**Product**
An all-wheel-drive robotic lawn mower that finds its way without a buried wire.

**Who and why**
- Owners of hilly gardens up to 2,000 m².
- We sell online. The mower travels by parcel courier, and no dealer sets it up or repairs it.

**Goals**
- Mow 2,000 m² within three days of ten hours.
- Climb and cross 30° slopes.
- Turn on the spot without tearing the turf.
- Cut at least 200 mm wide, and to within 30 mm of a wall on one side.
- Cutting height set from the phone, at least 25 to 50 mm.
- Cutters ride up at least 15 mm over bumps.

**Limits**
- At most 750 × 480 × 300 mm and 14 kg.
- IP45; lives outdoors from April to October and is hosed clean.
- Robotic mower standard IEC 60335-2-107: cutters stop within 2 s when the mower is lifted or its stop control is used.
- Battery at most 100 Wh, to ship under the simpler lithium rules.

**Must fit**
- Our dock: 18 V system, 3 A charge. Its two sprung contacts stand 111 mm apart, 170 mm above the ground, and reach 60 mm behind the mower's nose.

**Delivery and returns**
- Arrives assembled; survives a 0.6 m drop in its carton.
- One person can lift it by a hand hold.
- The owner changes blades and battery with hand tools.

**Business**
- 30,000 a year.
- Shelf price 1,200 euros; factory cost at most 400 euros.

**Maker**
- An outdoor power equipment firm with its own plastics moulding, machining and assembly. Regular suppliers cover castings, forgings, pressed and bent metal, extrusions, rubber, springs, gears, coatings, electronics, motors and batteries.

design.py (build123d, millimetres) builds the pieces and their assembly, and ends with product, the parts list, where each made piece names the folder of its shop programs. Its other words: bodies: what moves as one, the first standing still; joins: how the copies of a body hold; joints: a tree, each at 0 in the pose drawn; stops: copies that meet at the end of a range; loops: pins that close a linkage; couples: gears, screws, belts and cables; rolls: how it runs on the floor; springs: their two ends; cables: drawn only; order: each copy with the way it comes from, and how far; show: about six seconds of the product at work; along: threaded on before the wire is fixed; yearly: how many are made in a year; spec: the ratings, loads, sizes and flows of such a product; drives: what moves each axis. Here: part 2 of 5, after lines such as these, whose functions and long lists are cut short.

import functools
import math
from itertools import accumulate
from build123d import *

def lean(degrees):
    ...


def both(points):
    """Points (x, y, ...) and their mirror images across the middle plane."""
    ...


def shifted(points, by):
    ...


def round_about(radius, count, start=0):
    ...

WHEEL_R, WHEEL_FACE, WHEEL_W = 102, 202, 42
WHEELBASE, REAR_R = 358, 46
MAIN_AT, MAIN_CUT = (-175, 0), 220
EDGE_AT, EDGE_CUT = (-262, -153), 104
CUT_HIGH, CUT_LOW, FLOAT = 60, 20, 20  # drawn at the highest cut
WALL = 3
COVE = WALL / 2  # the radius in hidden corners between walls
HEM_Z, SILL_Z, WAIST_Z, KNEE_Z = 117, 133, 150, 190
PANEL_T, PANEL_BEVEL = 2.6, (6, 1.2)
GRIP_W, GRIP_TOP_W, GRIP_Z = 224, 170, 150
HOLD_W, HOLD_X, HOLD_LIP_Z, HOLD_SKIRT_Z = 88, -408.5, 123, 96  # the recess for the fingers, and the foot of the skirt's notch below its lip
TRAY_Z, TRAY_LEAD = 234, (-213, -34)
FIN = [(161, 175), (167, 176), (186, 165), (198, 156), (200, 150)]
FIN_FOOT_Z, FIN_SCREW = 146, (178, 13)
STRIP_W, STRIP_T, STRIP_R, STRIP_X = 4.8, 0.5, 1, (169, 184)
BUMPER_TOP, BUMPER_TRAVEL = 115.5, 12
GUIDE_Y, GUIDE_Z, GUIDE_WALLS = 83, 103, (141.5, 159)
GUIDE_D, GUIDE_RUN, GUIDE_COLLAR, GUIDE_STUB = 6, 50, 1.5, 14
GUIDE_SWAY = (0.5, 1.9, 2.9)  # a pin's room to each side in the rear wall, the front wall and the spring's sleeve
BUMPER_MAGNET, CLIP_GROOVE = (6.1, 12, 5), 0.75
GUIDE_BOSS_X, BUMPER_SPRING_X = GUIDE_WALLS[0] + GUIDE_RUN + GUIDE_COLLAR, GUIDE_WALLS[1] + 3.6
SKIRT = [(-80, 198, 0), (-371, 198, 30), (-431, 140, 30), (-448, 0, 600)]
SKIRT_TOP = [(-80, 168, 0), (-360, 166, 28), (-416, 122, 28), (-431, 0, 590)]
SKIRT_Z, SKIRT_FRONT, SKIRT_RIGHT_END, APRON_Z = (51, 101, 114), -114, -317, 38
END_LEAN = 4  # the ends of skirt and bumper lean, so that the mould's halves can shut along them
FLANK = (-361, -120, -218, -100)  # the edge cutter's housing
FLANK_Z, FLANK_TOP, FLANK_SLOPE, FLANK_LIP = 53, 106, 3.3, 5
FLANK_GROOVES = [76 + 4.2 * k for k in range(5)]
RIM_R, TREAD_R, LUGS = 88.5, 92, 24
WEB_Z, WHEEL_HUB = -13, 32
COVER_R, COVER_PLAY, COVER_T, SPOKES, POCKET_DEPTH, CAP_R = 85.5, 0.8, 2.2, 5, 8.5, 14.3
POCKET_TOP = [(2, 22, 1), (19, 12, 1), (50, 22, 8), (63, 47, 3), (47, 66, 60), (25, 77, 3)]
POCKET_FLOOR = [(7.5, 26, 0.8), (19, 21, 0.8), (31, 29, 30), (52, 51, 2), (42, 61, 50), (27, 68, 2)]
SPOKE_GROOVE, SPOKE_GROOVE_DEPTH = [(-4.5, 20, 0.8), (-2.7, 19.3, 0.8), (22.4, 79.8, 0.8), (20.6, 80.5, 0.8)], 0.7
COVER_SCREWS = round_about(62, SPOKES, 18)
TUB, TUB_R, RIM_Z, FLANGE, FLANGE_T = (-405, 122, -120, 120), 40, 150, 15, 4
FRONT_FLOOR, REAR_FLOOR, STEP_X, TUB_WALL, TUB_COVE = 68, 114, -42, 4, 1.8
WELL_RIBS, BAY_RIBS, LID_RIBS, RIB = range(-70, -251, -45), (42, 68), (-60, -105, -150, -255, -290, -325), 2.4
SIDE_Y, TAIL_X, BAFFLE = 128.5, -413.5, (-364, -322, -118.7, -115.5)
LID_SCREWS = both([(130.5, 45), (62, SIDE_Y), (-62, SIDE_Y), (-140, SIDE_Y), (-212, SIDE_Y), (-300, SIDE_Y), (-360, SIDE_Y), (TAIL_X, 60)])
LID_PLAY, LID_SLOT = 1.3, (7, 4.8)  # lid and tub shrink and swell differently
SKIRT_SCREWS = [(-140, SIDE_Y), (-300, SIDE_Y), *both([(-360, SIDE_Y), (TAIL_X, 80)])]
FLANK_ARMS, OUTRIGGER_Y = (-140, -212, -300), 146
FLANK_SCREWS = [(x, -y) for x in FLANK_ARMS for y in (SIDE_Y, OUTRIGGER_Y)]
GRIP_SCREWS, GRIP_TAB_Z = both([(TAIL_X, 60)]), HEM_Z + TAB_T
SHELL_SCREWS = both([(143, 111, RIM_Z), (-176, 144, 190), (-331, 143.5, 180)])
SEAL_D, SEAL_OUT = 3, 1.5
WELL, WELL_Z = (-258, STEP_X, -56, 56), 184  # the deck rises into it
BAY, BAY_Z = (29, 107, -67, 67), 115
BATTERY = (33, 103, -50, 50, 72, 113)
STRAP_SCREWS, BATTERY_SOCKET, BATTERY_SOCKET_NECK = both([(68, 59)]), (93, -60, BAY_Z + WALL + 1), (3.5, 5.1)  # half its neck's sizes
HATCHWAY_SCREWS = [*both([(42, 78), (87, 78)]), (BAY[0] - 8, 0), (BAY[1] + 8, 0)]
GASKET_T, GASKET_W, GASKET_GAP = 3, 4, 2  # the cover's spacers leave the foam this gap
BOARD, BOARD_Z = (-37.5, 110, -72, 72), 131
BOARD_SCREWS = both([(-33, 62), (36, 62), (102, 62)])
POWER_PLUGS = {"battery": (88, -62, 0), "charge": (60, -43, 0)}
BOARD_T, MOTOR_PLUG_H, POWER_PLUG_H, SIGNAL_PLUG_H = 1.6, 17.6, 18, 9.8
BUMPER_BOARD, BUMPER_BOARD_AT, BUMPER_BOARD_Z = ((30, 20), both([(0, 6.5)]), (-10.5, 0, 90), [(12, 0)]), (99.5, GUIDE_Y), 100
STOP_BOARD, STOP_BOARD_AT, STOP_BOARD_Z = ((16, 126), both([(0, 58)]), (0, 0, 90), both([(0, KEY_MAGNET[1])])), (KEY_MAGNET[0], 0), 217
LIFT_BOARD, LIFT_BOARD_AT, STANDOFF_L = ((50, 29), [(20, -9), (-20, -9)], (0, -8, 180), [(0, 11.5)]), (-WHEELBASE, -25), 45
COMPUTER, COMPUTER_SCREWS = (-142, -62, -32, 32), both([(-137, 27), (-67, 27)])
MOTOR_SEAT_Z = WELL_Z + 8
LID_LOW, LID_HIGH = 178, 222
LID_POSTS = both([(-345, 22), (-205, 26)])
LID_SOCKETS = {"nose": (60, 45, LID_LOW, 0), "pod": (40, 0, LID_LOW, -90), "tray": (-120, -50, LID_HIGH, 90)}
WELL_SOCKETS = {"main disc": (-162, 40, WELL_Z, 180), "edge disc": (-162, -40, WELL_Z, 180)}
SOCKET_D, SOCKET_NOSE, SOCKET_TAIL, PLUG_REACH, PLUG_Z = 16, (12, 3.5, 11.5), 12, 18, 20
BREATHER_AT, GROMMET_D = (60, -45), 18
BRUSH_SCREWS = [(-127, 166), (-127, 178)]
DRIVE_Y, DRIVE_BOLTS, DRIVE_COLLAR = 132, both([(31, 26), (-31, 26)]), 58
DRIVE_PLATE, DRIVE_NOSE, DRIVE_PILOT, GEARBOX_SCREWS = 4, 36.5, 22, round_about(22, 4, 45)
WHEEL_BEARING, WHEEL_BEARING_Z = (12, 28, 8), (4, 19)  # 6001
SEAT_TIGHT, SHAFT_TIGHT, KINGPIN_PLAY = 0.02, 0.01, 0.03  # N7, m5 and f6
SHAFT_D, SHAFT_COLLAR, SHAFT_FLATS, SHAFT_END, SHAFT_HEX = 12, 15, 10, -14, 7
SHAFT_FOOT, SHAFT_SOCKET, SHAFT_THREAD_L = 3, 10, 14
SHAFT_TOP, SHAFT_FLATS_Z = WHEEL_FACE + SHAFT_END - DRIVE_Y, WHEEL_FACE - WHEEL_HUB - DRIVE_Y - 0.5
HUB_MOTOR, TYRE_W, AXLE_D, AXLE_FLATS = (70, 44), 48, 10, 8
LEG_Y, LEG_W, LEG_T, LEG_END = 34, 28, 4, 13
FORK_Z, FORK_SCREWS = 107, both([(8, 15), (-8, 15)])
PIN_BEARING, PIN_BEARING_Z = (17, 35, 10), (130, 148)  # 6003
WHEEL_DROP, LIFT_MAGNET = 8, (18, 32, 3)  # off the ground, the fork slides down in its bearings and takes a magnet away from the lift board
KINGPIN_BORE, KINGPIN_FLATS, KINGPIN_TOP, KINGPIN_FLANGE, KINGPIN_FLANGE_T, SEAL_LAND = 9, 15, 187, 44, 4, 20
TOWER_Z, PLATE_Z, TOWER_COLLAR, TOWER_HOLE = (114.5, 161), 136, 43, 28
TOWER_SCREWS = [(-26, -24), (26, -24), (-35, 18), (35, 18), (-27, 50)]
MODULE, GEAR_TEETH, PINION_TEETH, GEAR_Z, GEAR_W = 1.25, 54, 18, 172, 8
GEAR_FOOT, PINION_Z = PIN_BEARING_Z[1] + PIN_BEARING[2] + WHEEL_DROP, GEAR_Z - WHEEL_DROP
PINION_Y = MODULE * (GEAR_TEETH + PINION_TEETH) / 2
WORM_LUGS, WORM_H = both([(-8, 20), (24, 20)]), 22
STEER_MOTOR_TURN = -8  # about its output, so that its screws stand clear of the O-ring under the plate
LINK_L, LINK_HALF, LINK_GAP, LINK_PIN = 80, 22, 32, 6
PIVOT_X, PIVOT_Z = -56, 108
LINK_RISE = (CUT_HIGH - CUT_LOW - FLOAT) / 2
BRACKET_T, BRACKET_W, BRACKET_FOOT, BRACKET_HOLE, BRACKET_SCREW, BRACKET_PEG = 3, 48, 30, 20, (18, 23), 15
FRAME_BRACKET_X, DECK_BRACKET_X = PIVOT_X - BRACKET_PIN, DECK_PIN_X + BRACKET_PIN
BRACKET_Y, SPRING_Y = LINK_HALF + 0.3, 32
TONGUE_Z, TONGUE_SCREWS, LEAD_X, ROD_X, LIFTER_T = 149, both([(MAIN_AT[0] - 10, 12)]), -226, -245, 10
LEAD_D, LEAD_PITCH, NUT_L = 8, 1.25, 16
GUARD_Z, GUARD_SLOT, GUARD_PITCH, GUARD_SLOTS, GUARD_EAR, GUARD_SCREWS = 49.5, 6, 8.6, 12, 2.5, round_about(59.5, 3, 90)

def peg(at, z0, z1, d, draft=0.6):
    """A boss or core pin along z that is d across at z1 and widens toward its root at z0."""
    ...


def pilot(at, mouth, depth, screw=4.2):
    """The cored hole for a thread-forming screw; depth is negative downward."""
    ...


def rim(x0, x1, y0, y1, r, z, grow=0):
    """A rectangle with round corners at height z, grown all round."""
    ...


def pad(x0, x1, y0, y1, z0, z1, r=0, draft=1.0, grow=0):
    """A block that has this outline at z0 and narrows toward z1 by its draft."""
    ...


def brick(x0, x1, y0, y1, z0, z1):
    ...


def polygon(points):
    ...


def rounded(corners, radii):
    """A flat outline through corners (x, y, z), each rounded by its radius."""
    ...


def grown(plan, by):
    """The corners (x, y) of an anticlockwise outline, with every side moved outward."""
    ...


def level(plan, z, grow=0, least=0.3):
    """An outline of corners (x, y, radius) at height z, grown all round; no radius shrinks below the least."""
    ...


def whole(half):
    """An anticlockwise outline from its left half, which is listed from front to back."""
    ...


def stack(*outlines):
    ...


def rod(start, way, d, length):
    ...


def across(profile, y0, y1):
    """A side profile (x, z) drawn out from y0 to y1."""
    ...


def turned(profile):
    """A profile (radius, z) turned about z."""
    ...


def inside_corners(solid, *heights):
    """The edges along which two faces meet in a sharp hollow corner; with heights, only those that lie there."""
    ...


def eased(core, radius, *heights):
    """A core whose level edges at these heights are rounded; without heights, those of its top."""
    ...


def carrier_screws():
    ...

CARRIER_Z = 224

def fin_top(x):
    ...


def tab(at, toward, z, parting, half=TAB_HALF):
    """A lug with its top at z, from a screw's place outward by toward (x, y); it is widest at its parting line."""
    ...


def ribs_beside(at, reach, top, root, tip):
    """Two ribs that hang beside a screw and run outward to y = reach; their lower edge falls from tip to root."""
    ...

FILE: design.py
def make_skirt():
    """Black guard along the left flank and round the tail; it ends behind the edge housing."""
    plan, top, (low, knee, high) = whole(SKIRT), whole(SKIRT_TOP), SKIRT_Z
    beyond = lambda end: [*((end + (low - z) * lean(END_LEAN), z) for z in (0, 130)), (0, 130), (0, 0)]
    with BuildPart() as skirt:
        add(stack(level(plan, APRON_Z, 0.8), level(plan, knee, -0.8), level(top, high)))
        add(stack(level(plan, APRON_Z - 1, 0.8 - WALL), level(plan, knee - 2, -0.8 - WALL), level(top, high - WALL, -1)), mode=Mode.SUBTRACT)
        add(stack(level(top, high - 5, -5), level(top, high + 1, -5)), mode=Mode.SUBTRACT)
        # a notch lets the fingers in under the grip's lip
        side = HOLD_W / 2 + 4
        notch = rounded([(-460, -side, HOLD_SKIRT_Z), (-460, side, HOLD_SKIRT_Z), (-460, side + 6, high + 1), (-460, -side - 6, high + 1)], [6, 6, 0, 0])
        add(Solid.extrude(Face(notch), (50, 0, 0)), mode=Mode.SUBTRACT)
        with BuildSketch(Plane.XZ):
            Polygon(*beyond(SKIRT_FRONT), align=None)
            Polygon((-426, 30), (-420, low), (0, low), (0, 30), align=None)
        extrude(amount=220, both=True, mode=Mode.SUBTRACT)
        add(across(beyond(SKIRT_RIGHT_END), -220, 0), mode=Mode.SUBTRACT)
        under_skin = stack(level(plan, knee, -1.8), level(top, high, -1), level(top, high + 1, -1.2))
        add([tab(at, (-3, 0) if at[0] == TAIL_X else (0, math.copysign(29, at[1])), high, high - WALL) & under_skin for at in SKIRT_SCREWS])
        within = stack(level(plan, APRON_Z, -0.7), level(plan, knee - 1, -2.3), level(top, high - 1.5, -0.5))
        add([rib & within for at in SKIRT_SCREWS if at[0] != TAIL_X for rib in ribs_beside(at, math.copysign(200, at[1]), high - 2, knee - 12, high - 12)])
        add([rod((*at, high - 5), (0, 0, 1), 4.6, 6) for at in SKIRT_SCREWS], mode=Mode.SUBTRACT)
    return skirt.part


def make_grip():
    """Black hand hold in the tail. The fingers go in from behind, over the skirt, and hook behind a lip; the recess's roof bears on the tub's flange."""
    plan = lambda half, back: whole([(-423, half, 0), (-431 - back, half, 3), (-449 + back / 2, 0, 380)])
    low, high, half, roof = plan(GRIP_W / 2 - 2.5, 0), plan(GRIP_TOP_W / 2 - 1, 3), HOLD_W / 2, RIM_Z - FLANGE_T
    high = [(x - 0.6 * (x == -423), y, r) for x, y, r in high]
    cheeks = [pad(-450, -420, *sorted((side * half, side * (half + 2.4))), HEM_Z - 1, GRIP_Z, 0, -0.6) for side in (1, -1)]
    with BuildPart() as grip:
        add([stack(level(low, HEM_Z), level(high, GRIP_Z - 0.8)), eased(pad(-430, HOLD_X, -half, half, HEM_Z, roof, 1.5, 0.6, WALL), WALL + 0.8)])
        add(stack(level(low, HEM_Z - 0.1, -WALL, COVE), level(high, GRIP_Z - 0.8 - WALL, -WALL, COVE)).cut(*cheeks), mode=Mode.SUBTRACT)
        add(pad(-432, HOLD_X, -half, half, HEM_Z - 1, roof - WALL, 0, 0.6), mode=Mode.SUBTRACT)
        # two lugs, each between the recess's wall and a gusset
        add([pad(-425, TAIL_X + 7, *sorted((math.copysign(half + 0.7, y), y + math.copysign(11, y))), HEM_Z, GRIP_TAB_Z, 1) for _, y in GRIP_SCREWS])
        fillet(inside_corners(grip.part), 1.3)
        mouth = rounded([(-450, -half + 1, HEM_Z - 1), (-450, half - 1, HEM_Z - 1), (-450, half - 3, HOLD_LIP_Z), (-450, 3 - half, HOLD_LIP_Z)], [0, 0, 5, 5])
        add(Solid.extrude(Face(mouth), (17, 0, 0)), mode=Mode.SUBTRACT)
        slope = Plane((TAIL_X + 5, 0, GRIP_TAB_Z + 1), x_dir=(0, 1, 0), z_dir=(1.3, 0, 1))
        add([pad(TAIL_X - 11.5, TAIL_X + 5, y - 1.05, y + 1.05, GRIP_TAB_Z - 1, GRIP_Z, 0, 0.6).split(slope, Keep.BOTTOM) for _, y in both([(0, GRIP_SCREWS[0][1] + 8)])])
        add([rod((*at, HEM_Z - 1), (0, 0, 1), 4.6, 6) for at in GRIP_SCREWS], mode=Mode.SUBTRACT)
    return grip.part


def flank_grooves():
    x0, x1, y0, _ = FLANK
    return [pad(x0 - 5, x1 + 5, y0 - 5, y0 + 17, z, z + 1.8, 0, 0).cut(pad(*FLANK, z - 1, z + 3, 14, 0, -1.5)) for z in FLANK_GROOVES]


def arm_top(x):
    """The edge housing's arms follow its roof, but the last one passes level under the shell's hem."""
    return min(FLANK_TOP + (FLANK[1] - x) * lean(FLANK_SLOPE), REAR_FLOOR)


def make_edge_housing(side_cuts=True):
    """Guard on the right flank over the edge disc, with a bumper lip and five grooves."""
    x0, x1, y0, y1 = FLANK
    (*front, last), reach = FLANK_ARMS, 7.5 - SIDE_Y

    def sloped(drop, grow):
        corners = grown([(x1, y0), (x1, y1), (x0, y1), (x0, y0)], grow)
        return rounded([(x, y, FLANK_TOP - drop + (x1 - x) * lean(FLANK_SLOPE)) for x, y in corners], max(14 + grow, 5))

    with BuildPart() as housing:
        add(stack(rim(*FLANK, 14, FLANK_Z, FLANK_LIP), rim(*FLANK, 14, FLANK_Z + 4, FLANK_LIP - 0.1), rim(*FLANK, 14, FLANK_Z + 9, 0.6), sloped(10, -0.6), sloped(0, -8)))
        fillet(housing.edges().filter_by_position(Axis.Z, FLANK_Z + 8.9, FLANK_Z + 9.1), COVE)
        core = stack(rim(*FLANK, 14, FLANK_Z - 0.1, FLANK_LIP - WALL), rim(*FLANK, 14, FLANK_Z + 3, FLANK_LIP - WALL - 0.3), rim(*FLANK, 14, FLANK_Z + 8, 0.6 - WALL), sloped(11.2, -0.6 - WALL), sloped(WALL, -9.4))
        add(core.fillet(COVE, core.faces().sort_by(SortBy.AREA)[-2:].sort_by(Axis.Z)[-1].edges()), mode=Mode.SUBTRACT)
        # the roof is open toward the chassis, but for three ribbed arms with two screws each
        arms = [(x + dx, y, 4) for x in front[::-1] for dx, y in ((-10, -160), (-8, reach), (8, reach), (10, -160))]
        opening = lambda out: [(-100, -160 - out, 0), (-100, -80, 0), (-380, -80, 0), (-380, -202 - out, 0), (-320, -202 - out, 8), (-298, -189, 8), (-224, -189, 8), *arms[1:-1], (arms[-1][0], -160 - out, 4)]
        add(pad(last - 14, last + 14, -203, -178, REAR_FLOOR + 1, REAR_FLOOR - WALL, 4, 30))
        add(stack(level(opening(-2.4), 40, -0.7), level(opening(2), 130, 0.7)), mode=Mode.SUBTRACT)  # the walls' ends lean, so that the mould's halves can shut along them
        # the last arm crosses the rear end of the gap under the hem
        add(pad(last - 9, last + 9, -199, reach, REAR_FLOOR - WALL, REAR_FLOOR, 2))
        within = stack(rim(*FLANK, 14, FLANK_Z + 9, -1), sloped(10.6, -2.1), sloped(1.2, -8.6)).cut(brick(last - 12, last + 12, -197.5, 0, REAR_FLOOR - 1, RIM_Z))
        for x in FLANK_ARMS:
            add([rib & within for rib in ribs_beside((x, -SIDE_Y), y0, arm_top(x) + 1.5, arm_top(x) - 14, arm_top(x) - 12)])
        for at in FLANK_SCREWS:
            z = arm_top(at[0])
            add([peg(at, z - 1.5, z - 4, 8.4)] + [peg(at, z - 1.5, REAR_FLOOR, 9.5)] * (z < REAR_FLOOR))
            add(peg(at, z - 5, REAR_FLOOR + 1, 4.5), mode=Mode.SUBTRACT)
        if side_cuts:
            add(flank_grooves(), mode=Mode.SUBTRACT)
    return housing.part


# ================================================================ front wheels: axis along z, outer face at z = 0
def make_wheel_rim():
    """Orange core of a front wheel; its edge shows as a ring between tread and cover."""
    with BuildPart() as wheel:
        with BuildSketch(Plane.XZ):
            Polygon((COVER_R + COVER_PLAY + 0.15, 0), (RIM_R, 0), (RIM_R - 0.4, -WHEEL_W), (COVER_R - 0.2, -WHEEL_W), (COVER_R - 0.7, WEB_Z - WALL), (10, WEB_Z - WALL), (9.7, -WHEEL_HUB), (0, -WHEEL_HUB),
                    (0, SHAFT_END + WALL), (10, SHAFT_END + WALL), (11, WEB_Z), (COVER_R + COVER_PLAY, WEB_Z), align=None)
        revolve(axis=Axis.Z)
        # ribs behind the web
        add([pad(8.5, COVER_R + 1.2, -1.1, 1.1, WEB_Z - 1, 3 - WHEEL_HUB, 0, 0.7).rotate(Axis.Z, 180 / SPOKES * k) for k in range(2 * SPOKES)])
        fillet([edge for edge in inside_corners(wheel.part) if WEB_Z - 1 > (edge @ 0.5).Z > 4 - WHEEL_HUB], 1.1)
        fillet(inside_corners(wheel.part, WEB_Z), COVER_PLAY)
        with BuildSketch(Plane.XY.offset(SHAFT_END)):
            RegularPolygon(SHAFT_FLATS / 2 + 0.07, 6, major_radius=False)
        extrude(amount=-WHEEL_HUB, mode=Mode.SUBTRACT)
        add([rod((0, 0, SHAFT_END), (0, 0, 1), 6.5, 5), *(rod((*at, WEB_Z - 4), (0, 0, 1), 3.3, 5) for at in COVER_SCREWS)], mode=Mode.SUBTRACT)
    return wheel.part


def make_wheel_tread():
    """Two staggered rows of lugs, moulded over the rim."""
    middle = -WHEEL_W / 2
    lug = lambda z, root, tip, reach: polygon([(TREAD_R - 1.5, -root, z), (reach, -tip, z), (reach, tip, z), (TREAD_R - 1.5, root, z)])
    with BuildPart() as tread:
        with BuildSketch(Plane.XZ):
            Polygon((RIM_R, 0), (TREAD_R, 0), (TREAD_R + 0.5, middle), (TREAD_R, -WHEEL_W), (RIM_R - 0.4, -WHEEL_W), align=None)
        revolve(axis=Axis.Z)
        rows = [(stack(lug(middle, 3.9, 1.6, WHEEL_R - 0.02), lug(z, 3.5, 1.3, WHEEL_R - 0.4)), start) for z, start in ((0, 0), (-WHEEL_W, 0.5))]
        add([one.rotate(Axis.Z, 360 / LUGS * (k + start)) for one, start in rows for k in range(LUGS)])
    return tread.part


def wheel_cover():
    """Five swept pockets round a raised hub, each with a ramp on one side and a groove along the other."""
    spokes = lambda shape: [shape.rotate(Axis.Z, 360 / SPOKES * k) for k in range(SPOKES)]
    pocket = lambda grow, drop: stack(level(POCKET_FLOOR, -POCKET_DEPTH - drop, grow, 1.2), level(POCKET_TOP, 0.2 - drop * 0.5, grow))
    hub = lambda less: turned([(0, -12), (29 - less, -12), (26.5 - less, -6), (18 - less * 0.5, 3 - less), (0, 3 - less)])
    ridge = stack(polygon([(9, 20, -POCKET_DEPTH - 0.5), (15, 17, -POCKET_DEPTH - 0.5), (44, 63, -POCKET_DEPTH - 0.5), (36, 68, -POCKET_DEPTH - 0.5)]),
                  polygon([(11, 19, -POCKET_DEPTH + 1.6), (13, 18, -POCKET_DEPTH + 1.6), (41, 64.5, -POCKET_DEPTH + 1.6), (38, 66.5, -POCKET_DEPTH + 1.6)]))
    room = turned([(0, WEB_Z - 1), (COVER_R - 2, WEB_Z - 1), (COVER_R - 2.3, -COVER_T), (0, -COVER_T)]).cut(*spokes(pocket(1.8, COVER_T))).solid()
    room = eased(room, 1, -COVER_T).cut(*(peg(at, 0, WEB_Z, 6.2) for at in COVER_SCREWS))
    groove = stack(level(SPOKE_GROOVE, -SPOKE_GROOVE_DEPTH, -0.4), level(SPOKE_GROOVE, 0.2))
    outside = turned([(0, WEB_Z), (COVER_R, WEB_Z), (COVER_R - 0.2, -1), (COVER_R - 1.2, 0), (0, 0)]).cut(*spokes(eased(pocket(0, 0), 1, -POCKET_DEPTH).cut(ridge)), *spokes(groove)).fuse(hub(0))
    notch = brick(CAP_R - 1, CAP_R + 1.4, -2.2, 2.2, -1, 4)  # for a screwdriver, to lever the cap out
    return outside.cut(room.fuse(hub(2.8)), rod((0, 0, -3), (0, 0, 1), 2 * CAP_R + 0.2, 8), notch, *(pilot(at, WEB_Z, -COVER_T - WEB_Z, 2.9) for at in COVER_SCREWS))


def make_right_wheel_cover():
    with BuildPart() as cover:
        add(wheel_cover())
    return cover.part


def make_left_wheel_cover():
    with BuildPart() as cover:
        add(wheel_cover())
        mirror(about=Plane.YZ, mode=Mode.REPLACE)
    return cover.part


def make_hub_cap():
    """Snaps into the cover, over the wheel's screw."""
    with BuildPart() as cap:
        with BuildSketch(Plane.XZ):
            Polygon((0, 3), (CAP_R - 2.5, 3), (CAP_R - 1.7, 2.2), (CAP_R - 0.1, 2.2), (CAP_R, 0.15), (CAP_R + 0.45, 0.1), (CAP_R + 0.6, -0.2), (CAP_R - 0.2, -2.5), (CAP_R - 0.4, WEB_Z), (CAP_R - 1.5, WEB_Z), (CAP_R - 1.8, 0.8), (0, 1), align=None)
        revolve(axis=Axis.Z)
    return cap.part


# ================================================================ chassis
def drive_place(side):
    """A front drive's own axes: z outward. side is 1 on the left."""
    return Location((0, side * DRIVE_Y, WHEEL_R), (-90 * side, 0, 0))


def frame_bracket_screws():
    return both([(FRAME_BRACKET_X + dx, BRACKET_Y + BRACKET_SCREW[1]) for dx in (BRACKET_SCREW[0], -BRACKET_SCREW[0])])


def bracket_pegs(x):
    return both([(x, BRACKET_Y + BRACKET_PEG)])


def locator(at, root, seat):
    """A post up to a link bracket's foot, and a pointed peg that finds its hole."""
    way = math.copysign(1, seat - root)
    return [peg(at, root, seat, 6.2), peg(at, seat - way, seat + way * BRACKET_T, 4.3), peg(at, seat + way * BRACKET_T, seat + way * (BRACKET_T + 2), 2, 29)]


def bracket_webs(x0, x1, root, edge):
    """A web along the line of each link bracket's screws."""
    y = BRACKET_Y + BRACKET_SCREW[1]
    return [pad(x0, x1, side * y - RIB / 2, side * y + RIB / 2, root, edge, 0, 0.6) for side in (1, -1)]


def well_webs(root, edge):
    """They take a knock on the deck from the hanging brackets' bosses into the well's walls."""
    webs = [pad(x - RIB / 2, x + RIB / 2, *sorted((y, math.copysign(WELL[3] + 1, y))), root, edge, 0, 0.6) for x, y in frame_bracket_screws()]
    return webs + bracket_webs(FRAME_BRACKET_X - BRACKET_SCREW[0], WELL[1] + 1, root, edge)


def bumper_board_screws():
    return [hole for at in both([BUMPER_BOARD_AT]) for hole in shifted(BUMPER_BOARD[1], at)]


def lift_board_screws():
    return shifted(LIFT_BOARD[1], LIFT_BOARD_AT)


def guide_slot(side, x0, x1, d, sway, grow=0):
    """A slot along a bumper's pin, d high at x0, and grown at x1."""
    ends = [(x, d / 2 + more, sway - 0.15) for x, more in ((x0, 0), (x1, grow))]
    return stack(*(rounded([(x, side * GUIDE_Y + a * (r + wide), GUIDE_Z + b * r) for a, b in ((1, -1), (1, 1), (-1, 1), (-1, -1))], r - 0.15) for x, r, wide in ends))


def guide_bore(side):
    """A knock on one corner pushes that pin home alone: the pins pivot in the rear wall and sway in the front one."""
    return guide_slot(side, GUIDE_WALLS[0] - 2, GUIDE_WALLS[1], GUIDE_D + 0.3, GUIDE_SWAY[0]).fuse(guide_slot(side, GUIDE_WALLS[1] - 4, GUIDE_BOSS_X - 5, GUIDE_D + 0.4, GUIDE_SWAY[1]))


def drive_bore(side):
    return drive_place(side) * peg((0, 0), 0, TUB[3] - 6.5 - DRIVE_Y, DRIVE_COLLAR - 0.1)

def make_chassis_tub(side_cuts=True):
    """Sealed tub: deep in front for drives and battery, with a well over the deck and a collar for the steering."""
    under = RIM_Z - FLANGE_T
    step = lambda less: across([(STEP_X + 1.15 * less + 0.8, 40), (STEP_X + 1.15 * less, REAR_FLOOR + less), (-440, REAR_FLOOR + less), (-440, 40)], -150, 150)
    well = lambda grow: pad(*WELL, REAR_FLOOR - 0.5 + grow, WELL_Z + grow, 6, 0.7, grow)
    bay = lambda grow: pad(*BAY, FRONT_FLOOR - 0.5 + grow, BAY_Z + grow, 4, 1, grow)
    pedestals = lambda back, grow, r: [pad(STEP_X + back, x + 3 + grow, y - 4.5 - grow, y + 4.5 + grow, FRONT_FLOOR - 0.5 + grow, REAR_FLOOR + grow, r, 0.6) for x, y in BOARD_SCREWS if x < 0]
    ear = lambda x, y, back: pad(x - back, x + 10, min(y - 7.6, y * 0.75), max(y + 7.6, y * 0.75), RIM_Z, under, 6).cut(pad(*TUB, 140, 160, TUB_R, 0, 6))
    kingpin, roof, floor = (-WHEELBASE, 0), WELL_Z + WALL, FRONT_FLOOR + TUB_WALL
    bracket_z = PIVOT_Z + LINK_GAP + BRACKET_HOLE
    boss_foot = lambda at: REAR_FLOOR if at in long_bosses else GRIP_TAB_Z if at in GRIP_SCREWS else RIM_Z - 16
    roof_screws, long_bosses = COMPUTER_SCREWS + shifted(WORM_LUGS, (LEAD_X, 0)), SKIRT_SCREWS + FLANK_SCREWS
    flange_bosses = list(dict.fromkeys(LID_SCREWS + long_bosses))
    with BuildPart() as tub:
        add([pad(*TUB, RIM_Z, FRONT_FLOOR, TUB_R, 1.5).cut(step(0)), pad(*TUB, RIM_Z, under, TUB_R, 1, FLANGE)])
        # ears for the shell's nose, and guide boxes for the bumper
        add([ear(x, y, 22) for x, y, z in SHELL_SCREWS if z == RIM_Z])
        for side in (1, -1):
            y0, y1 = sorted((side * (GUIDE_Y - 11), side * (GUIDE_Y + 11)))
            box = pad(112, GUIDE_WALLS[1] + 4, y0, y1, RIM_Z, GUIDE_Z - 9, 0, 0.6)
            rooms = [pad(x0, x1, y0 + 3.6, y1 - 3.6, under, GUIDE_Z - 10, 0, -0.6) for x0, x1 in ((100, GUIDE_WALLS[0] - 0.45), (GUIDE_WALLS[0] + 4, GUIDE_WALLS[1] - 0.3))]
            add(box.cut(*rooms))
        # the room; the board's rear screws stand on two hollow pedestals in its step
        add(pad(*TUB, RIM_Z + 0.5, floor, TUB_R, 1.5, -TUB_WALL).cut(step(TUB_WALL), *pedestals(1, TUB_WALL, 0)), mode=Mode.SUBTRACT)
        fillet([edge for edge in inside_corners(tub.part) if abs(edge.center().Z - REAR_FLOOR) > 1 and edge.length > 3], TUB_COVE)
        add([well(WALL), bay(WALL), peg(kingpin, REAR_FLOOR + 1, PLATE_Z, TOWER_COLLAR + 8.4, 1)])
        fillet(inside_corners(tub.part, floor, REAR_FLOOR + TUB_WALL), COVE)
        add([eased(well(0), COVE), eased(bay(0), COVE), *pedestals(-5, 0, TUB_COVE)], mode=Mode.SUBTRACT)
        fillet([edge for edge in inside_corners(tub.part, REAR_FLOOR) if abs(edge.center().Y) > BAY[3]], TUB_COVE)
        add([pad(x - 7, x + 7, -OUTRIGGER_Y - 6, -SIDE_Y, RIM_Z, under, 3) for x in FLANK_ARMS])
        add([peg(at, under + 1, boss_foot(at), 8.4) for at in flange_bosses])
        # a web ties each long boss to the wall
        for x, y in long_bosses + GRIP_SCREWS:
            web = (x + 3, TUB[0] + 2.5, y - RIB / 2, y + RIB / 2) if x == TAIL_X else (x - RIB / 2, x + RIB / 2, *sorted(math.copysign(v, y) for v in (TUB[3] - 2.5 if abs(y) == SIDE_Y else SIDE_Y + 3, abs(y) - 3)))
            add(pad(*web, under + 1, boss_foot((x, y)) + 1.5, 0, 0.6))
        # towers for the shell, outriggers for the brushes
        add([part for x, y, z in SHELL_SCREWS if z > RIM_Z for part in (ear(x, y, 10), peg((x, y), RIM_Z - 1, z, 13.4))])
        for side in (1, -1):
            (x, near), (_, far) = BRUSH_SCREWS
            add([pad(x - 7, x + 7, *sorted((side * 126, side * (far + 6))), RIM_Z, under, 3), *(peg((x, side * y), under + 1, under - 4, 6.2) for y in (near, far))])
        add(pad(*BAFFLE, REAR_FLOOR + 1, FRONT_FLOOR, 0, 0.6))  # keeps the edge disc's clippings off the rear wheel
        # ribs that locate the battery
        ribs = [(x0, x1, y - 1.3, y + 1.3) for x0, x1 in ((BAY[0] - 1, BATTERY[0] - 0.1), (BATTERY[1] + 0.1, BAY[1] + 1)) for y in (25, -25)]
        ribs += [(x - 1.3, x + 1.3, y0, y1) for y0, y1 in ((BAY[2] - 1, BATTERY[2] - 0.1), (BATTERY[3] + 0.1, BAY[3] + 1)) for x in (50, 86)]
        add([pad(*rib, BAY_Z + 1, BATTERY[4] + 16, 0, 0.6) for rib in ribs])
        # ribs from the well and the bay to the side walls, and under the steering
        rib = lambda x, near, far, foot, top: [pad(x - RIB / 2, x + RIB / 2, *sorted((side * near, side * far)), foot + 1, top, 0, 0.6) for side in (1, -1)]
        add([one for x in WELL_RIBS for one in rib(x, WELL[3] + 1.5, TUB[3] - 2.2, REAR_FLOOR, under - 4)] + [one for x in BAY_RIBS for one in rib(x, BAY[3] + 1, TUB[3] - 3.3, FRONT_FLOOR, BUMPER_BOARD_Z - 2)])
        add([*rib(-WHEELBASE, TOWER_COLLAR / 2 + 2, TUB[3] - 2.5, REAR_FLOOR, PLATE_Z - 1), pad(TOWER_COLLAR / 2 + 2 - WHEELBASE, WELL[0] - 1, -RIB / 2, RIB / 2, REAR_FLOOR + 1, PLATE_Z - 1, 0, 0.6)])
        # bosses inside
        bosses = [peg(at, REAR_FLOOR + 1, PLATE_Z, 8.4) for at in shifted(TOWER_SCREWS, kingpin)]
        bosses += [peg(at, BAY_Z + 1, BOARD_Z, 6.2) for at in BOARD_SCREWS] + [peg(at, floor - 1, BUMPER_BOARD_Z, 6) for at in bumper_board_screws()]
        bosses += [peg(at, floor - 1, FRONT_FLOOR + 15, 8.4) for at in HATCHWAY_SCREWS] + [peg(at, BAY_Z + 1, BATTERY[4], 8.4) for at in STRAP_SCREWS]
        bosses += [peg(at, WELL_Z + 1, z, 6.2) for at in roof_screws for z in (MOTOR_SEAT_Z, WELL_Z - 3)] + [peg((LEAD_X, 0), WELL_Z + 1, MOTOR_SEAT_Z, 22)]
        bosses += [peg(at, WELL_Z + 1, bracket_z, 8.2) for at in frame_bracket_screws()] + [peg((ROD_X, 0), WELL_Z + 1, TONGUE_Z + GUIDE_COLLAR, 10.5)]
        bosses += [part for at in bracket_pegs(FRAME_BRACKET_X) for part in locator(at, WELL_Z + 1, bracket_z)] + well_webs(WELL_Z + 1, bracket_z + 1)
        add([*bosses, peg((MAIN_AT[0] - 30, 0), WELL_Z + 1, TONGUE_Z + TONGUE_T + FLOAT, 4.2)])  # the last one ends the float
        holes = [pilot(at, RIM_Z, -13.5) for at in flange_bosses] + [pilot(at, REAR_FLOOR, 19.5) for at in long_bosses]
        holes += [pilot(at, GRIP_TAB_Z, 12.5) for at in GRIP_SCREWS] + [pilot((x, side * y), RIM_Z, -8.5, 2.9) for x, y in BRUSH_SCREWS for side in (1, -1)]
        for x, y, z in SHELL_SCREWS:
            holes += [rod((x, y, z - 5), (0, 0, 1), 4.6, 6)] + [peg((x, y), under - 1, z - WALL, 8.8)] * (z > RIM_Z)
        holes += [pilot(at, PLATE_Z, -17) for at in shifted(TOWER_SCREWS, kingpin)] + [peg(kingpin, PLATE_Z + 1, REAR_FLOOR - 1, TOWER_COLLAR)]
        holes += [pilot(at, BOARD_Z, -12.5, 2.9) for at in BOARD_SCREWS] + [hole for at in bumper_board_screws() for hole in (pilot(at, BUMPER_BOARD_Z, -10, 2.9), peg(at, FRONT_FLOOR, BUMPER_BOARD_Z - 12.5, 3.2))]
        holes += [pilot(at, FRONT_FLOOR, 12.5) for at in HATCHWAY_SCREWS] + [Pos(*BATTERY_SOCKET) * brick(*(way * (half + 0.1) for half in BATTERY_SOCKET_NECK for way in (-1, 1)), -WALL - 2, 0)]
        holes += [hole for at in STRAP_SCREWS for hole in (pilot(at, BATTERY[4], 14), peg(at, BAY_Z + WALL + 1, BATTERY[4] + 16.5, 4.6))]
        holes += [pilot(at, MOTOR_SEAT_Z, -9, 2.9) for at in roof_screws] + [pilot(at, bracket_z, 23) for at in frame_bracket_screws()]
        holes += [rod((LEAD_X, 0, MOTOR_SEAT_Z - 5), (0, 0, 1), 16, 6), rod((LEAD_X, 0, WELL_Z - 1), (0, 0, 1), LEAD_D + 1, 6)]
        holes += [rod((ROD_X, 0, TONGUE_Z), (0, 0, 1), GUIDE_D - 0.06, GUIDE_STUB + 2.5), peg((ROD_X, 0), TONGUE_Z + 10, WELL_Z, 4.4)]
        holes += [rod((x, y, z - 1), (0, 0, 1), SOCKET_D + 0.3, 5) for x, y, z, _ in WELL_SOCKETS.values()]
        groove = lambda way: pad(*TUB, RIM_Z - 0.76 * SEAL_D, RIM_Z + 1, TUB_R, -3 * way, SEAL_OUT + way * 1.85)
        add([*holes, groove(1).cut(groove(-1))], mode=Mode.SUBTRACT)
        if side_cuts:
            for side in (1, -1):
                place, wall = drive_place(side), TUB[3] - 3.5 - DRIVE_Y
                add([place * s for s in (peg((0, 0), wall, 0, DRIVE_COLLAR + 8.6), *(peg(at, wall, 0, 8.4) for at in DRIVE_BOLTS))])
                # the bumper's spring lies in a sleeve, on whose end the guide pin's collar stops
                add(guide_slot(side, GUIDE_BOSS_X - GUIDE_COLLAR - BUMPER_TRAVEL, BUMPER_SPRING_X - 1, 13.6, GUIDE_SWAY[2], 0.2))
                add(guide_slot(side, BUMPER_SPRING_X, GUIDE_BOSS_X, 9.1, GUIDE_SWAY[2], 0.3), mode=Mode.SUBTRACT)
                add([guide_bore(side), drive_bore(side), *(place * pilot(at, 0, -13.5) for at in DRIVE_BOLTS)], mode=Mode.SUBTRACT)
    return tub.part


def stop_board_screws():
    return shifted(STOP_BOARD[1], STOP_BOARD_AT)


def make_chassis_lid():
    """Two-level hood over the tub, with posts under the panel's tray."""
    x0, x1, _, half = TUB

    def hood(less):
        spigot = -TUB_WALL - LID_PLAY
        low = stack(rim(*TUB, TUB_R, RIM_Z - 3 - less / 10, spigot - 0.2 - less * 0.7), rim(*TUB, TUB_R, RIM_Z + 1.5 - less / 3, spigot - less * 0.8), rim(x0 + 5.8, x1 - 22, 10 - half, half - 10, TUB_R - 6, LID_LOW - less, -less * 0.9))
        return low, stack(rim(x0 + 7.3 - less / 2.5, 18, 16 - half, half - 16, 30, LID_LOW - 4 - less / 3, -less * 1.2), rim(x0 + 9, -18, -78, 78, 28, LID_HIGH - less, -less * 0.7))

    with BuildPart() as lid:
        add([*hood(0), pad(*TUB, RIM_Z, RIM_Z + WALL, TUB_R, 1, FLANGE)])
        fillet(inside_corners(lid.part, RIM_Z + WALL, LID_LOW), COVE)
        add([peg(at, LID_HIGH - 1, TRAY_Z - PANEL_T, 8, 1) for at in LID_POSTS])
        add([eased(core, COVE) for core in hood(WALL)], mode=Mode.SUBTRACT)
        add([peg(at, LID_HIGH - 1, z, 6) for at in stop_board_screws() for z in (STOP_BOARD_Z, STOP_BOARD_Z + 11)])
        add([pad(x - 1, x + 1, -78, 78, LID_HIGH - 1.5, LID_HIGH - 9, 0, 1) for x in LID_RIBS])
        # each screw's slot points at the lid's middle, from where it shrinks and swells
        with BuildSketch(Plane.XY.offset(RIM_Z)):
            with Locations(*[Location((x, y), math.degrees(math.atan2(y, x - (x0 + x1) / 2))) for x, y in LID_SCREWS]):
                SlotOverall(*LID_SLOT)
        extrude(amount=WALL, mode=Mode.SUBTRACT)
        holes = [pilot(at, STOP_BOARD_Z, 9, 2.9) for at in stop_board_screws()]
        holes += [rod((x, y, z - 4), (0, 0, 1), SOCKET_D + 0.3, 5) for x, y, z, _ in LID_SOCKETS.values()] + [rod((*BREATHER_AT, LID_LOW - 4), (0, 0, 1), 12.2, 5)]
        add([*holes, *(peg(at, LID_HIGH - 4, TRAY_Z - PANEL_T - 2.5, 3.4, 1) for at in LID_POSTS)], mode=Mode.SUBTRACT)
    return lid.part


BAY_COVER, BAY_COVER_Z = (BAY[0] - 13, BAY[1] + 13, -86, 86), FRONT_FLOOR - GASKET_GAP


def make_battery_cover():
    top = BAY_COVER_Z
    with BuildPart() as cover:
        add(pad(*BAY_COVER, top, top - WALL, 16, 2))
        add([pad(x - 1, x + 1, -66, 66, top - 1, top - WALL - 2.5, 0, 2) for x in (46, 68, 90)])
        # a spigot enters the bay and holds the gasket; a spacer at each screw limits the squeeze
        add(pad(*BAY, top - 1, FRONT_FLOOR + 2, 4, 2, -0.1).cut(pad(*BAY, top - 2, FRONT_FLOOR + 3, 4, -2, -2.1)))
        add([peg(at, top - 1, FRONT_FLOOR, 7.6) for at in HATCHWAY_SCREWS])
        add([peg(at, top - 5, FRONT_FLOOR + 1, 4.5) for at in HATCHWAY_SCREWS], mode=Mode.SUBTRACT)
    return cover.part


def make_battery_gasket():
    with BuildPart() as gasket:
        with BuildSketch():
            add(Face(rim(*BAY, 4, 0, GASKET_W)))
            add(Face(rim(*BAY, 4, 0)), mode=Mode.SUBTRACT)
        extrude(amount=GASKET_T)
    return gasket.part


STRAP = (14, 130, 1.5)


def make_battery_strap():
    with BuildPart() as strap:
        with BuildSketch():
            RectangleRounded(*STRAP[:2], 2)
            with Locations(*[(0, y) for _, y in STRAP_SCREWS]):
                Circle(2.25, mode=Mode.SUBTRACT)
        extrude(amount=STRAP[2])
    return strap.part


def make_main_board():
    with BuildPart() as board:
        with BuildSketch():
            add(Face(rim(*BOARD, 3, 0)))
            with Locations(*BOARD_SCREWS):
                Circle(1.6, mode=Mode.SUBTRACT)
            with Locations(*[(x + dx, y) for x, y, _ in POWER_PLUGS.values() for dx in (2.5, -2.5)]):  # pins of the XT30 headers
                Circle(0.9, mode=Mode.SUBTRACT)
        extrude(amount=BOARD_T)
    return board.part


def sensor_board(size, holes, *_):
    with BuildPart() as board:
        with BuildSketch():
            RectangleRounded(*size, 3)
            with Locations(*holes):
                Circle(1.6, mode=Mode.SUBTRACT)
        extrude(amount=BOARD_T)
    return board.part


def make_bumper_board():
    return sensor_board(*BUMPER_BOARD)


def make_stop_board():
    return sensor_board(*STOP_BOARD)


def make_lift_board():
    return sensor_board(*LIFT_BOARD)


# Headed pins: how far the collar stands out, the clip grooves, and the length
GUIDE_GROOVE = GUIDE_COLLAR + GUIDE_RUN
GUIDE_PIN, LIFTER_PIN = (3, [GUIDE_GROOVE, GUIDE_GROOVE + CLIP_GROOVE + BUMPER_MAGNET[2] + 0.1], 59.5), (2.2, [GUIDE_GROOVE], 54)


def headed_pin(swell, grooves, end):
    """Collar on z = 0: knurled stub below, shank with clip grooves above."""
    r = GUIDE_D / 2
    with BuildPart() as pin:
        with BuildSketch(Plane.XZ):
            Polygon((0, -GUIDE_STUB), (r - 0.5, -GUIDE_STUB), (r, 0.5 - GUIDE_STUB), (r, 0), (r + swell, 0), (r + swell, GUIDE_COLLAR), (r, GUIDE_COLLAR),
                    *(p for z in grooves for p in ((r, z), (r - 0.5, z), (r - 0.5, z + CLIP_GROOVE), (r, z + CLIP_GROOVE))), (r, end - 0.4), (r - 0.4, end), (0, end), align=None)
        revolve(axis=Axis.Z)
    return pin.part


def make_guide_pin():
    """Carries the bumper, and a ring magnet between two clips."""
    return headed_pin(*GUIDE_PIN)


def make_lifter_pin():
    return headed_pin(*LIFTER_PIN)


def folded(centre_line, t, r, width):
    """A strip of sheet along y whose middle runs through (x, z) corners, bent with inside radius r."""
    with BuildPart() as strip:
        with BuildSketch(Plane.XZ):
            with BuildLine():
                FilletPolyline(*centre_line, radius=r + t / 2)
            trace(line_width=t)
        extrude(amount=width / 2, both=True)
    return strip.part


def strip_line():
    lift = STRIP_T / 2 / math.cos(math.atan((FIN[1][1] - FIN[2][1]) / (FIN[2][0] - FIN[1][0]))) + 0.3
    return [(STRIP_X[0], FIN_FOOT_Z - 8), *((x, fin_top(x) + lift) for x in STRIP_X), (STRIP_X[1], fin_top(STRIP_X[1]) - 10)]


def make_contact_strip():
    """Charging strip; its long leg is a 4.8 x 0.5 tab (DIN 46244) for the lead's receptacle."""
    with BuildPart() as strip:
        add(folded(strip_line(), STRIP_T, STRIP_R, STRIP_W))
    return strip.part


CARRIER_BACK, CARRIER_X, CARRIER_T, CARRIER_TOP, CARRIER_W = 92, 106, 1.5, 252, 64
CAMERA_SCREWS, CAMERA_LEAD = both([(244, 22)]), (241, 12)


def make_camera_carrier():
    with BuildPart() as carrier:
        add(folded([(CARRIER_BACK, CARRIER_Z + CARRIER_T / 2), (CARRIER_X + CARRIER_T / 2, CARRIER_Z + CARRIER_T / 2), (CARRIER_X + CARRIER_T / 2, CARRIER_TOP)], CARRIER_T, CARRIER_T, CARRIER_W))
        add([rod((*at, CARRIER_Z - 1), (0, 0, 1), 3.3, 4) for at in carrier_screws()] + [rod((CARRIER_X - 1, y, z), (1, 0, 0), d, 4) for z, y, d in [(*at, 3.4) for at in CAMERA_SCREWS] + [(CAMERA_LEAD[0], 0, CAMERA_LEAD[1])]], mode=Mode.SUBTRACT)
    return carrier.part


# ================================================================ front drives
def bearing_bore(z0, z1, d, groove_z, groove_w, groove_d, mouth):
    """A bearing seat from z0 to its mouth z1, with a lead-in and a circlip's groove."""
    r, way = d / 2, math.copysign(1, z1 - z0)
    g0, g1 = groove_z, groove_z + way * groove_w
    return turned([(0, z0), (r, z0), (r, g0), (groove_d / 2, g0), (groove_d / 2, g1), (r, g1), (r, z1 - way * mouth), (r + mouth, z1), (0, z1)])


DRIVE_GROOVE, TOWER_GROOVE = (WHEEL_BEARING_Z[1] + WHEEL_BEARING[2], 1.3, 29.4), (PIN_BEARING_Z[0], 1.6, 37)  # DIN 472


def ring_groove(r):
    """Cast groove in the face z = 0 for a 2 mm O-ring."""
    return turned([(r - 1.45, -0.1), (r + 1.45, -0.1), (r + 1.3, 1.5), (r - 1.3, 1.5)])


def roots(part, z):
    """The edges along which bosses and ribs rise from the flat face at this height."""
    return [edge for face in part.faces().filter_by(Plane.XY).filter_by_position(Axis.Z, z - 0.01, z + 0.01) for wire in face.inner_wires() for edge in wire.edges()]


def make_drive_housing(machined=True):
    """Carries a gearmotor on one side and the wheel's two bearings on the other."""
    seat, bore = WHEEL_BEARING_Z[0], WHEEL_BEARING[1]
    with BuildPart() as housing:
        add(pad(-37, 37, -33.5, 33.5, 0, DRIVE_PLATE, 7, 2))
        add([peg((0, 0), DRIVE_PLATE - 1, DRIVE_NOSE, bore + 5.6, 1.7), turned([(26.4, 1), (26.6, -3), (DRIVE_COLLAR / 2 - 0.25, -3), (DRIVE_COLLAR / 2 - 0.1, 1)])])
        add([stack(polygon([(15, -1.5, DRIVE_PLATE - 1), (32, -1.5, DRIVE_PLATE - 1), (32, 1.5, DRIVE_PLATE - 1), (15, 1.5, DRIVE_PLATE - 1)]), polygon([(15, -1, 24), (17.8, -1, 24), (17.8, 1, 24), (15, 1, 24)])).rotate(Axis.Z, 90 * k) for k in range(4)])
        fillet(roots(housing, DRIVE_PLATE), 1)
        add([ring_groove(31), *(peg(at, DRIVE_PLATE + 0.1, -0.1, 4.6, 2) for at in DRIVE_BOLTS), *(peg(at, DRIVE_PLATE + 0.1, -0.1, 3.4, 2) for at in GEARBOX_SCREWS)], mode=Mode.SUBTRACT)
        add([peg(at, -0.1, 0.75, 7.05, 3) for at in GEARBOX_SCREWS], mode=Mode.SUBTRACT)  # an O-ring 5 x 1 seals each screw
        if machined:
            add([bearing_bore(seat, DRIVE_NOSE, bore - SEAT_TIGHT, *DRIVE_GROOVE, 0.5), rod((0, 0, -1), (0, 0, 1), DRIVE_PILOT, 6)], mode=Mode.SUBTRACT)
        else:
            add([peg((0, 0), DRIVE_NOSE, seat + 0.5, bore - 2.6, 1.7), peg((0, 0), seat + 1, -1, 20.8, 2)], mode=Mode.SUBTRACT)
    return housing.part


def drilled(d, mouth, depth):
    """A blind hole on the z axis, with the point of a 140 degree drill."""
    return turned([(0, mouth), (d / 2, mouth), (d / 2, mouth + depth), (0, mouth + depth + math.copysign(d / 2 * lean(20), depth))])


def make_wheel_shaft():
    """Hexagon socket for the gearbox, a collar between the bearings, a hexagon and an M6 thread for the wheel."""
    r, first, second = (SHAFT_D + SHAFT_TIGHT) / 2, WHEEL_BEARING_Z[0] + WHEEL_BEARING[2], WHEEL_BEARING_Z[1]
    with BuildPart() as shaft:
        with BuildSketch(Plane.XZ):
            Polygon((0, SHAFT_FOOT), (r - 0.5, SHAFT_FOOT), (r, SHAFT_FOOT + 0.5), (r, first), (SHAFT_COLLAR / 2, first), (SHAFT_COLLAR / 2, second), (r, second), (r, SHAFT_TOP - 0.5), (r - 0.5, SHAFT_TOP), (0, SHAFT_TOP), align=None)
        revolve(axis=Axis.Z)
        with BuildSketch(Plane.XY.offset(SHAFT_FLATS_Z)):
            Circle(SHAFT_D)
            RegularPolygon(SHAFT_FLATS / 2, 6, major_radius=False, mode=Mode.SUBTRACT)
        extrude(amount=30, mode=Mode.SUBTRACT)
        with BuildSketch(Plane.XY.offset(SHAFT_FOOT)):
            RegularPolygon(SHAFT_HEX / 2 + 0.025, 6, major_radius=False)
        extrude(amount=SHAFT_SOCKET, mode=Mode.SUBTRACT)
        add([drilled(SHAFT_HEX, SHAFT_FOOT, SHAFT_SOCKET + 2), drilled(5, SHAFT_TOP, -SHAFT_THREAD_L - 3), rod((0, 0, SHAFT_TOP), (0, 0, -1), 6, SHAFT_THREAD_L)], mode=Mode.SUBTRACT)
    return shaft.part


# ================================================================ steering and rear wheel
def on_steering_motor(points):
    """Points (x, y, ...) of the steering motor, measured from the kingpin."""
    cos, sin = round_about(1, 1, STEER_MOTOR_TURN)[0]
    return [(x * cos - y * sin, PINION_Y + x * sin + y * cos, *rest) for x, y, *rest in points]


def steering_threads():
    """For the motor's screws and the lift board's standoffs."""
    return on_steering_motor(WORM_LUGS) + shifted(lift_board_screws(), (WHEELBASE, 0))


STOP_R, STOP_POSTS = 28, 24  # the gear's lug and the housing's two posts stand on this circle, the posts so far beyond the range


def make_steering_housing(machined=True):
    """Tower for the kingpin's bearings on a plate that carries the steering motor."""
    (low, high), bore, top = TOWER_Z, PIN_BEARING[1], PLATE_Z + 4
    seat = PIN_BEARING_Z[1] + PIN_BEARING[2]
    posts = [(side * x, y) for x, y in round_about(STOP_R, 1, STOP_POSTS) for side in (1, -1)]
    with BuildPart() as housing:
        add(pad(-41, 41, -40, PINION_Y + 26, PLATE_Z, top, 7, 2))
        add([peg((0, 0), top - 1, high, bore + 6, 1), peg((0, 0), PLATE_Z + 1, low, TOWER_COLLAR - 0.9, 1), *(peg(at, top - 1, high, 6, 1.5) for at in posts)])
        fillet(roots(housing, top), 1)
        add([ring_groove(24).moved(Pos(0, 0, PLATE_Z)), *(peg(at, top + 0.1, PLATE_Z - 0.1, 4.6, 2) for at in TOWER_SCREWS)], mode=Mode.SUBTRACT)
        if machined:
            add([bearing_bore(seat, low, bore - SEAT_TIGHT, *TOWER_GROOVE, 0.5), rod((0, 0, seat - 1), (0, 0, 1), TOWER_HOLE, 6), *(rod((*at, PLATE_Z - 1), (0, 0, 1), 3, 6) for at in steering_threads())], mode=Mode.SUBTRACT)
        else:
            add([peg((0, 0), low, seat - 0.5, bore - 3.3, 1.7), peg((0, 0), seat - 1, high + 1, 26.8, 2)], mode=Mode.SUBTRACT)
    return housing.part


KINGPIN_GROOVE = (GEAR_Z + GEAR_W + LIFT_MAGNET[2] + 0.15, 1.1, 16.2)  # DIN 471


def make_kingpin():
    """Hollow for the hub motor's lead; flange for the fork, land for the seal, a greased shank that slides in the bearings, flats for the gear."""
    r, bore, (groove, wide, root) = (PIN_BEARING[0] - KINGPIN_PLAY) / 2, KINGPIN_BORE / 2, KINGPIN_GROOVE
    with BuildPart() as pin:
        with BuildSketch(Plane.XZ):
            Polygon((bore + 1.5, FORK_Z), (KINGPIN_FLANGE / 2, FORK_Z), (KINGPIN_FLANGE / 2, FORK_Z + KINGPIN_FLANGE_T), (SEAL_LAND / 2, FORK_Z + KINGPIN_FLANGE_T), (SEAL_LAND / 2, PIN_BEARING_Z[0] - 0.5), (SEAL_LAND / 2 - 0.5, PIN_BEARING_Z[0]), (r, PIN_BEARING_Z[0]),
                    (r, groove), (root / 2, groove), (root / 2, groove + wide), (r, groove + wide), (r, KINGPIN_TOP - 0.5), (r - 0.5, KINGPIN_TOP), (bore, KINGPIN_TOP), (bore, FORK_Z + 1.5), align=None)
        revolve(axis=Axis.Z)
        with BuildSketch(Plane.XY.offset(GEAR_FOOT)):
            with Locations(*both([(0, KINGPIN_FLATS / 2 + 2)])):
                Rectangle(20, 4)
        extrude(amount=30, mode=Mode.SUBTRACT)
        with BuildSketch(Plane.XY.offset(FORK_Z)):
            with Locations(*FORK_SCREWS):
                Circle(2.25)
        extrude(amount=KINGPIN_FLANGE_T, mode=Mode.SUBTRACT)
    return pin.part


# Between the outer rings, so that no pressing force passes through the balls
SPACER, DRIVE_SPACER = ((outside - 0.2, bore, z[1] - z[0] - width) for (_, outside, width), z, bore in ((PIN_BEARING, PIN_BEARING_Z, 30), (WHEEL_BEARING, WHEEL_BEARING_Z, 24)))


def spacer(outside, bore, length):
    with BuildPart() as ring:
        Cylinder(outside / 2, length, align=(Align.CENTER, Align.CENTER, Align.MIN))
        Hole(bore / 2)
    return ring.part


def make_bearing_spacer():
    return spacer(*SPACER)


def make_drive_spacer():
    return spacer(*DRIVE_SPACER)


def spur(teeth, z, thinner):
    """Outline of involute teeth, 20 degrees, with a tooth on +x."""
    pitch = MODULE * teeth / 2
    base, tip, root = pitch * math.cos(math.radians(20)), pitch + MODULE, pitch - 1.25 * MODULE
    involute = lambda r: math.tan(a := math.acos(min(base / r, 1))) - a
    half = lambda r: (math.pi * MODULE / 2 - thinner) / (2 * pitch) + involute(pitch) - involute(r)
    at = lambda r, a: Vector(r * math.cos(a), r * math.sin(a), z)
    start, edges = max(base, root), []
    for k in range(teeth):
        a, following = 2 * math.pi * k / teeth, 2 * math.pi * (k + 1) / teeth
        for way in (-1, 1):
            edges.append(Edge.make_three_point_arc(*(at(r, a + way * half(r)) for r in (start, (start + tip) / 2, tip))))
            edges += [Edge.make_line(at(root, a + way * half(start)), at(start, a + way * half(start)))] if start > root else []
        edges += [Edge.make_line(at(tip, a - half(tip)), at(tip, a + half(tip))), Edge.make_line(at(root, a + half(start)), at(root, following - half(start)))]
    return Face(Wire(edges))


def make_steering_gear():
    """On the kingpin's flats; its lug meets the housing's posts just beyond the steering range, and its hub ends the wheel's drop."""
    foot, top = GEAR_FOOT, GEAR_Z + GEAR_W
    with BuildPart() as gear:
        extrude(spur(GEAR_TEETH, GEAR_Z, 0.12).rotate(Axis.Z, 90), GEAR_W, dir=(0, 0, 1))
        add(turned([(11.3, GEAR_Z + WALL), (30, GEAR_Z + WALL), (30.2, top), (11.1, top)]), mode=Mode.SUBTRACT)
        add([peg((0, 0), GEAR_Z + 1, foot, 22, 1), pad(-6, 6, -STOP_R - 1.6, -STOP_R + 1.6, GEAR_Z + 1, TOWER_Z[1] - 6, 0.8, 0.6)])
        add(peg((0, 0), top, foot, PIN_BEARING[0] + 0.12) & pad(-10, 10, -KINGPIN_FLATS / 2, KINGPIN_FLATS / 2, foot, top, 0, -0.6, 0.05), mode=Mode.SUBTRACT)
    return gear.part


def make_steering_pinion():
    """Slides onto the motor's flatted 6 mm shaft, under a clip; it is wide enough for the gear's drop."""
    with BuildPart() as pinion:
        extrude(spur(PINION_TEETH, PINION_Z, 0.12).rotate(Axis.Z, 180 / PINION_TEETH - 90), GEAR_W + WHEEL_DROP, dir=(0, 0, 1))
        with BuildSketch(Plane.XY.offset(PINION_Z)):
            Circle(3.04)
            with Locations((0, 4.54)):
                Rectangle(8, 4, mode=Mode.SUBTRACT)
        extrude(amount=GEAR_W + WHEEL_DROP, mode=Mode.SUBTRACT)
    return pinion.part


LEG_FOOT = 8.5  # where the foot ends, from the kingpin's axis


def make_fork_leg():
    """Bent leg on the +x side of the kingpin; its open slot holds the hub motor's flatted axle against turning."""
    middle, foot, end = LEG_Y + LEG_T / 2, FORK_Z - LEG_T / 2, REAR_R - LEG_END
    with BuildPart() as leg:
        add(folded([(LEG_FOOT, foot), (middle, foot), (middle, end)], LEG_T, 4, LEG_W))
        chamfer(leg.edges().filter_by(Axis.X).group_by(Axis.Z)[0], 4)
        with BuildSketch(Plane.YZ.offset(LEG_Y)):
            with Locations((0, REAR_R)):
                Circle(AXLE_D / 2 + 0.05)
                Rectangle(AXLE_FLATS + 0.2, 12, mode=Mode.INTERSECT)
                Rectangle(AXLE_FLATS + 0.2, LEG_END + 1, align=(Align.CENTER, Align.MAX))
        extrude(amount=LEG_T, mode=Mode.SUBTRACT)
        add([rod((y, x, FORK_Z - 4), (0, 0, 1), 4, 5) for x, y in FORK_SCREWS if y > 0], mode=Mode.SUBTRACT)
    return leg.part


def make_rear_tyre():
    """Stretched over the hub motor and bonded; two staggered rows of blocks."""
    inner, half, blocks = HUB_MOTOR[0] / 2 - 0.2, TYRE_W / 2, 14
    block = lambda z, reach, width: polygon([(REAR_R - 8, -width - 1.5, z), (reach, -width, z), (reach, width, z), (REAR_R - 8, width + 1.5, z)])
    with BuildPart() as tyre:
        with BuildSketch(Plane.XZ):
            Polygon((inner, -half), (REAR_R - 6, -half), (REAR_R - 4, 0), (REAR_R - 6, half), (inner, half), align=None)
        revolve(axis=Axis.Z)
        rows = [(stack(block(0, REAR_R - 0.02, 3.6), block(z, REAR_R - 1.5, 3.1)), start) for z, start in ((half, 0), (-half, 0.5))]
        add([one.rotate(Axis.Z, 90 + 360 / blocks * (k + start)) for one, start in rows for k in range(blocks)])
    return tyre.part


# ================================================================ deck
def deck_outline(z, grow):
    """Two circles round the cutters, joined by a waist."""
    a, b = Vector(*MAIN_AT, z), Vector(*EDGE_AT, z)
    ra, rb, waist = MAIN_CUT / 2 + 6 + grow, EDGE_CUT / 2 + 6 + grow, 30 - grow
    along, span = (b - a).normalized(), (b - a).length
    run = ((ra + waist) ** 2 - (rb + waist) ** 2 + span ** 2) / (2 * span)
    centres = [a + along * run + Vector(-along.Y, along.X, 0) * (side * math.sqrt((ra + waist) ** 2 - run ** 2)) for side in (1, -1)]
    on_a, on_b = ([c + (q - c).normalized() * r for q in centres] for c, r in ((a, ra), (b, rb)))
    necks = [Edge.make_three_point_arc(p, c + ((p + q) / 2 - c).normalized() * waist, q) for p, q, c in zip(on_a, on_b, centres)]
    return Wire([Edge.make_three_point_arc(on_a[1], a - along * ra, on_a[0]), necks[0], Edge.make_three_point_arc(on_b[0], b + along * rb, on_b[1]), necks[1]])


def deck_bracket_screws():
    return shifted(frame_bracket_screws(), (DECK_BRACKET_X - FRAME_BRACKET_X, 0))


def guard_screws():
    return shifted(GUARD_SCREWS, EDGE_AT)


DECK_BRACKET_Z = PIVOT_Z + LINK_RISE - BRACKET_HOLE
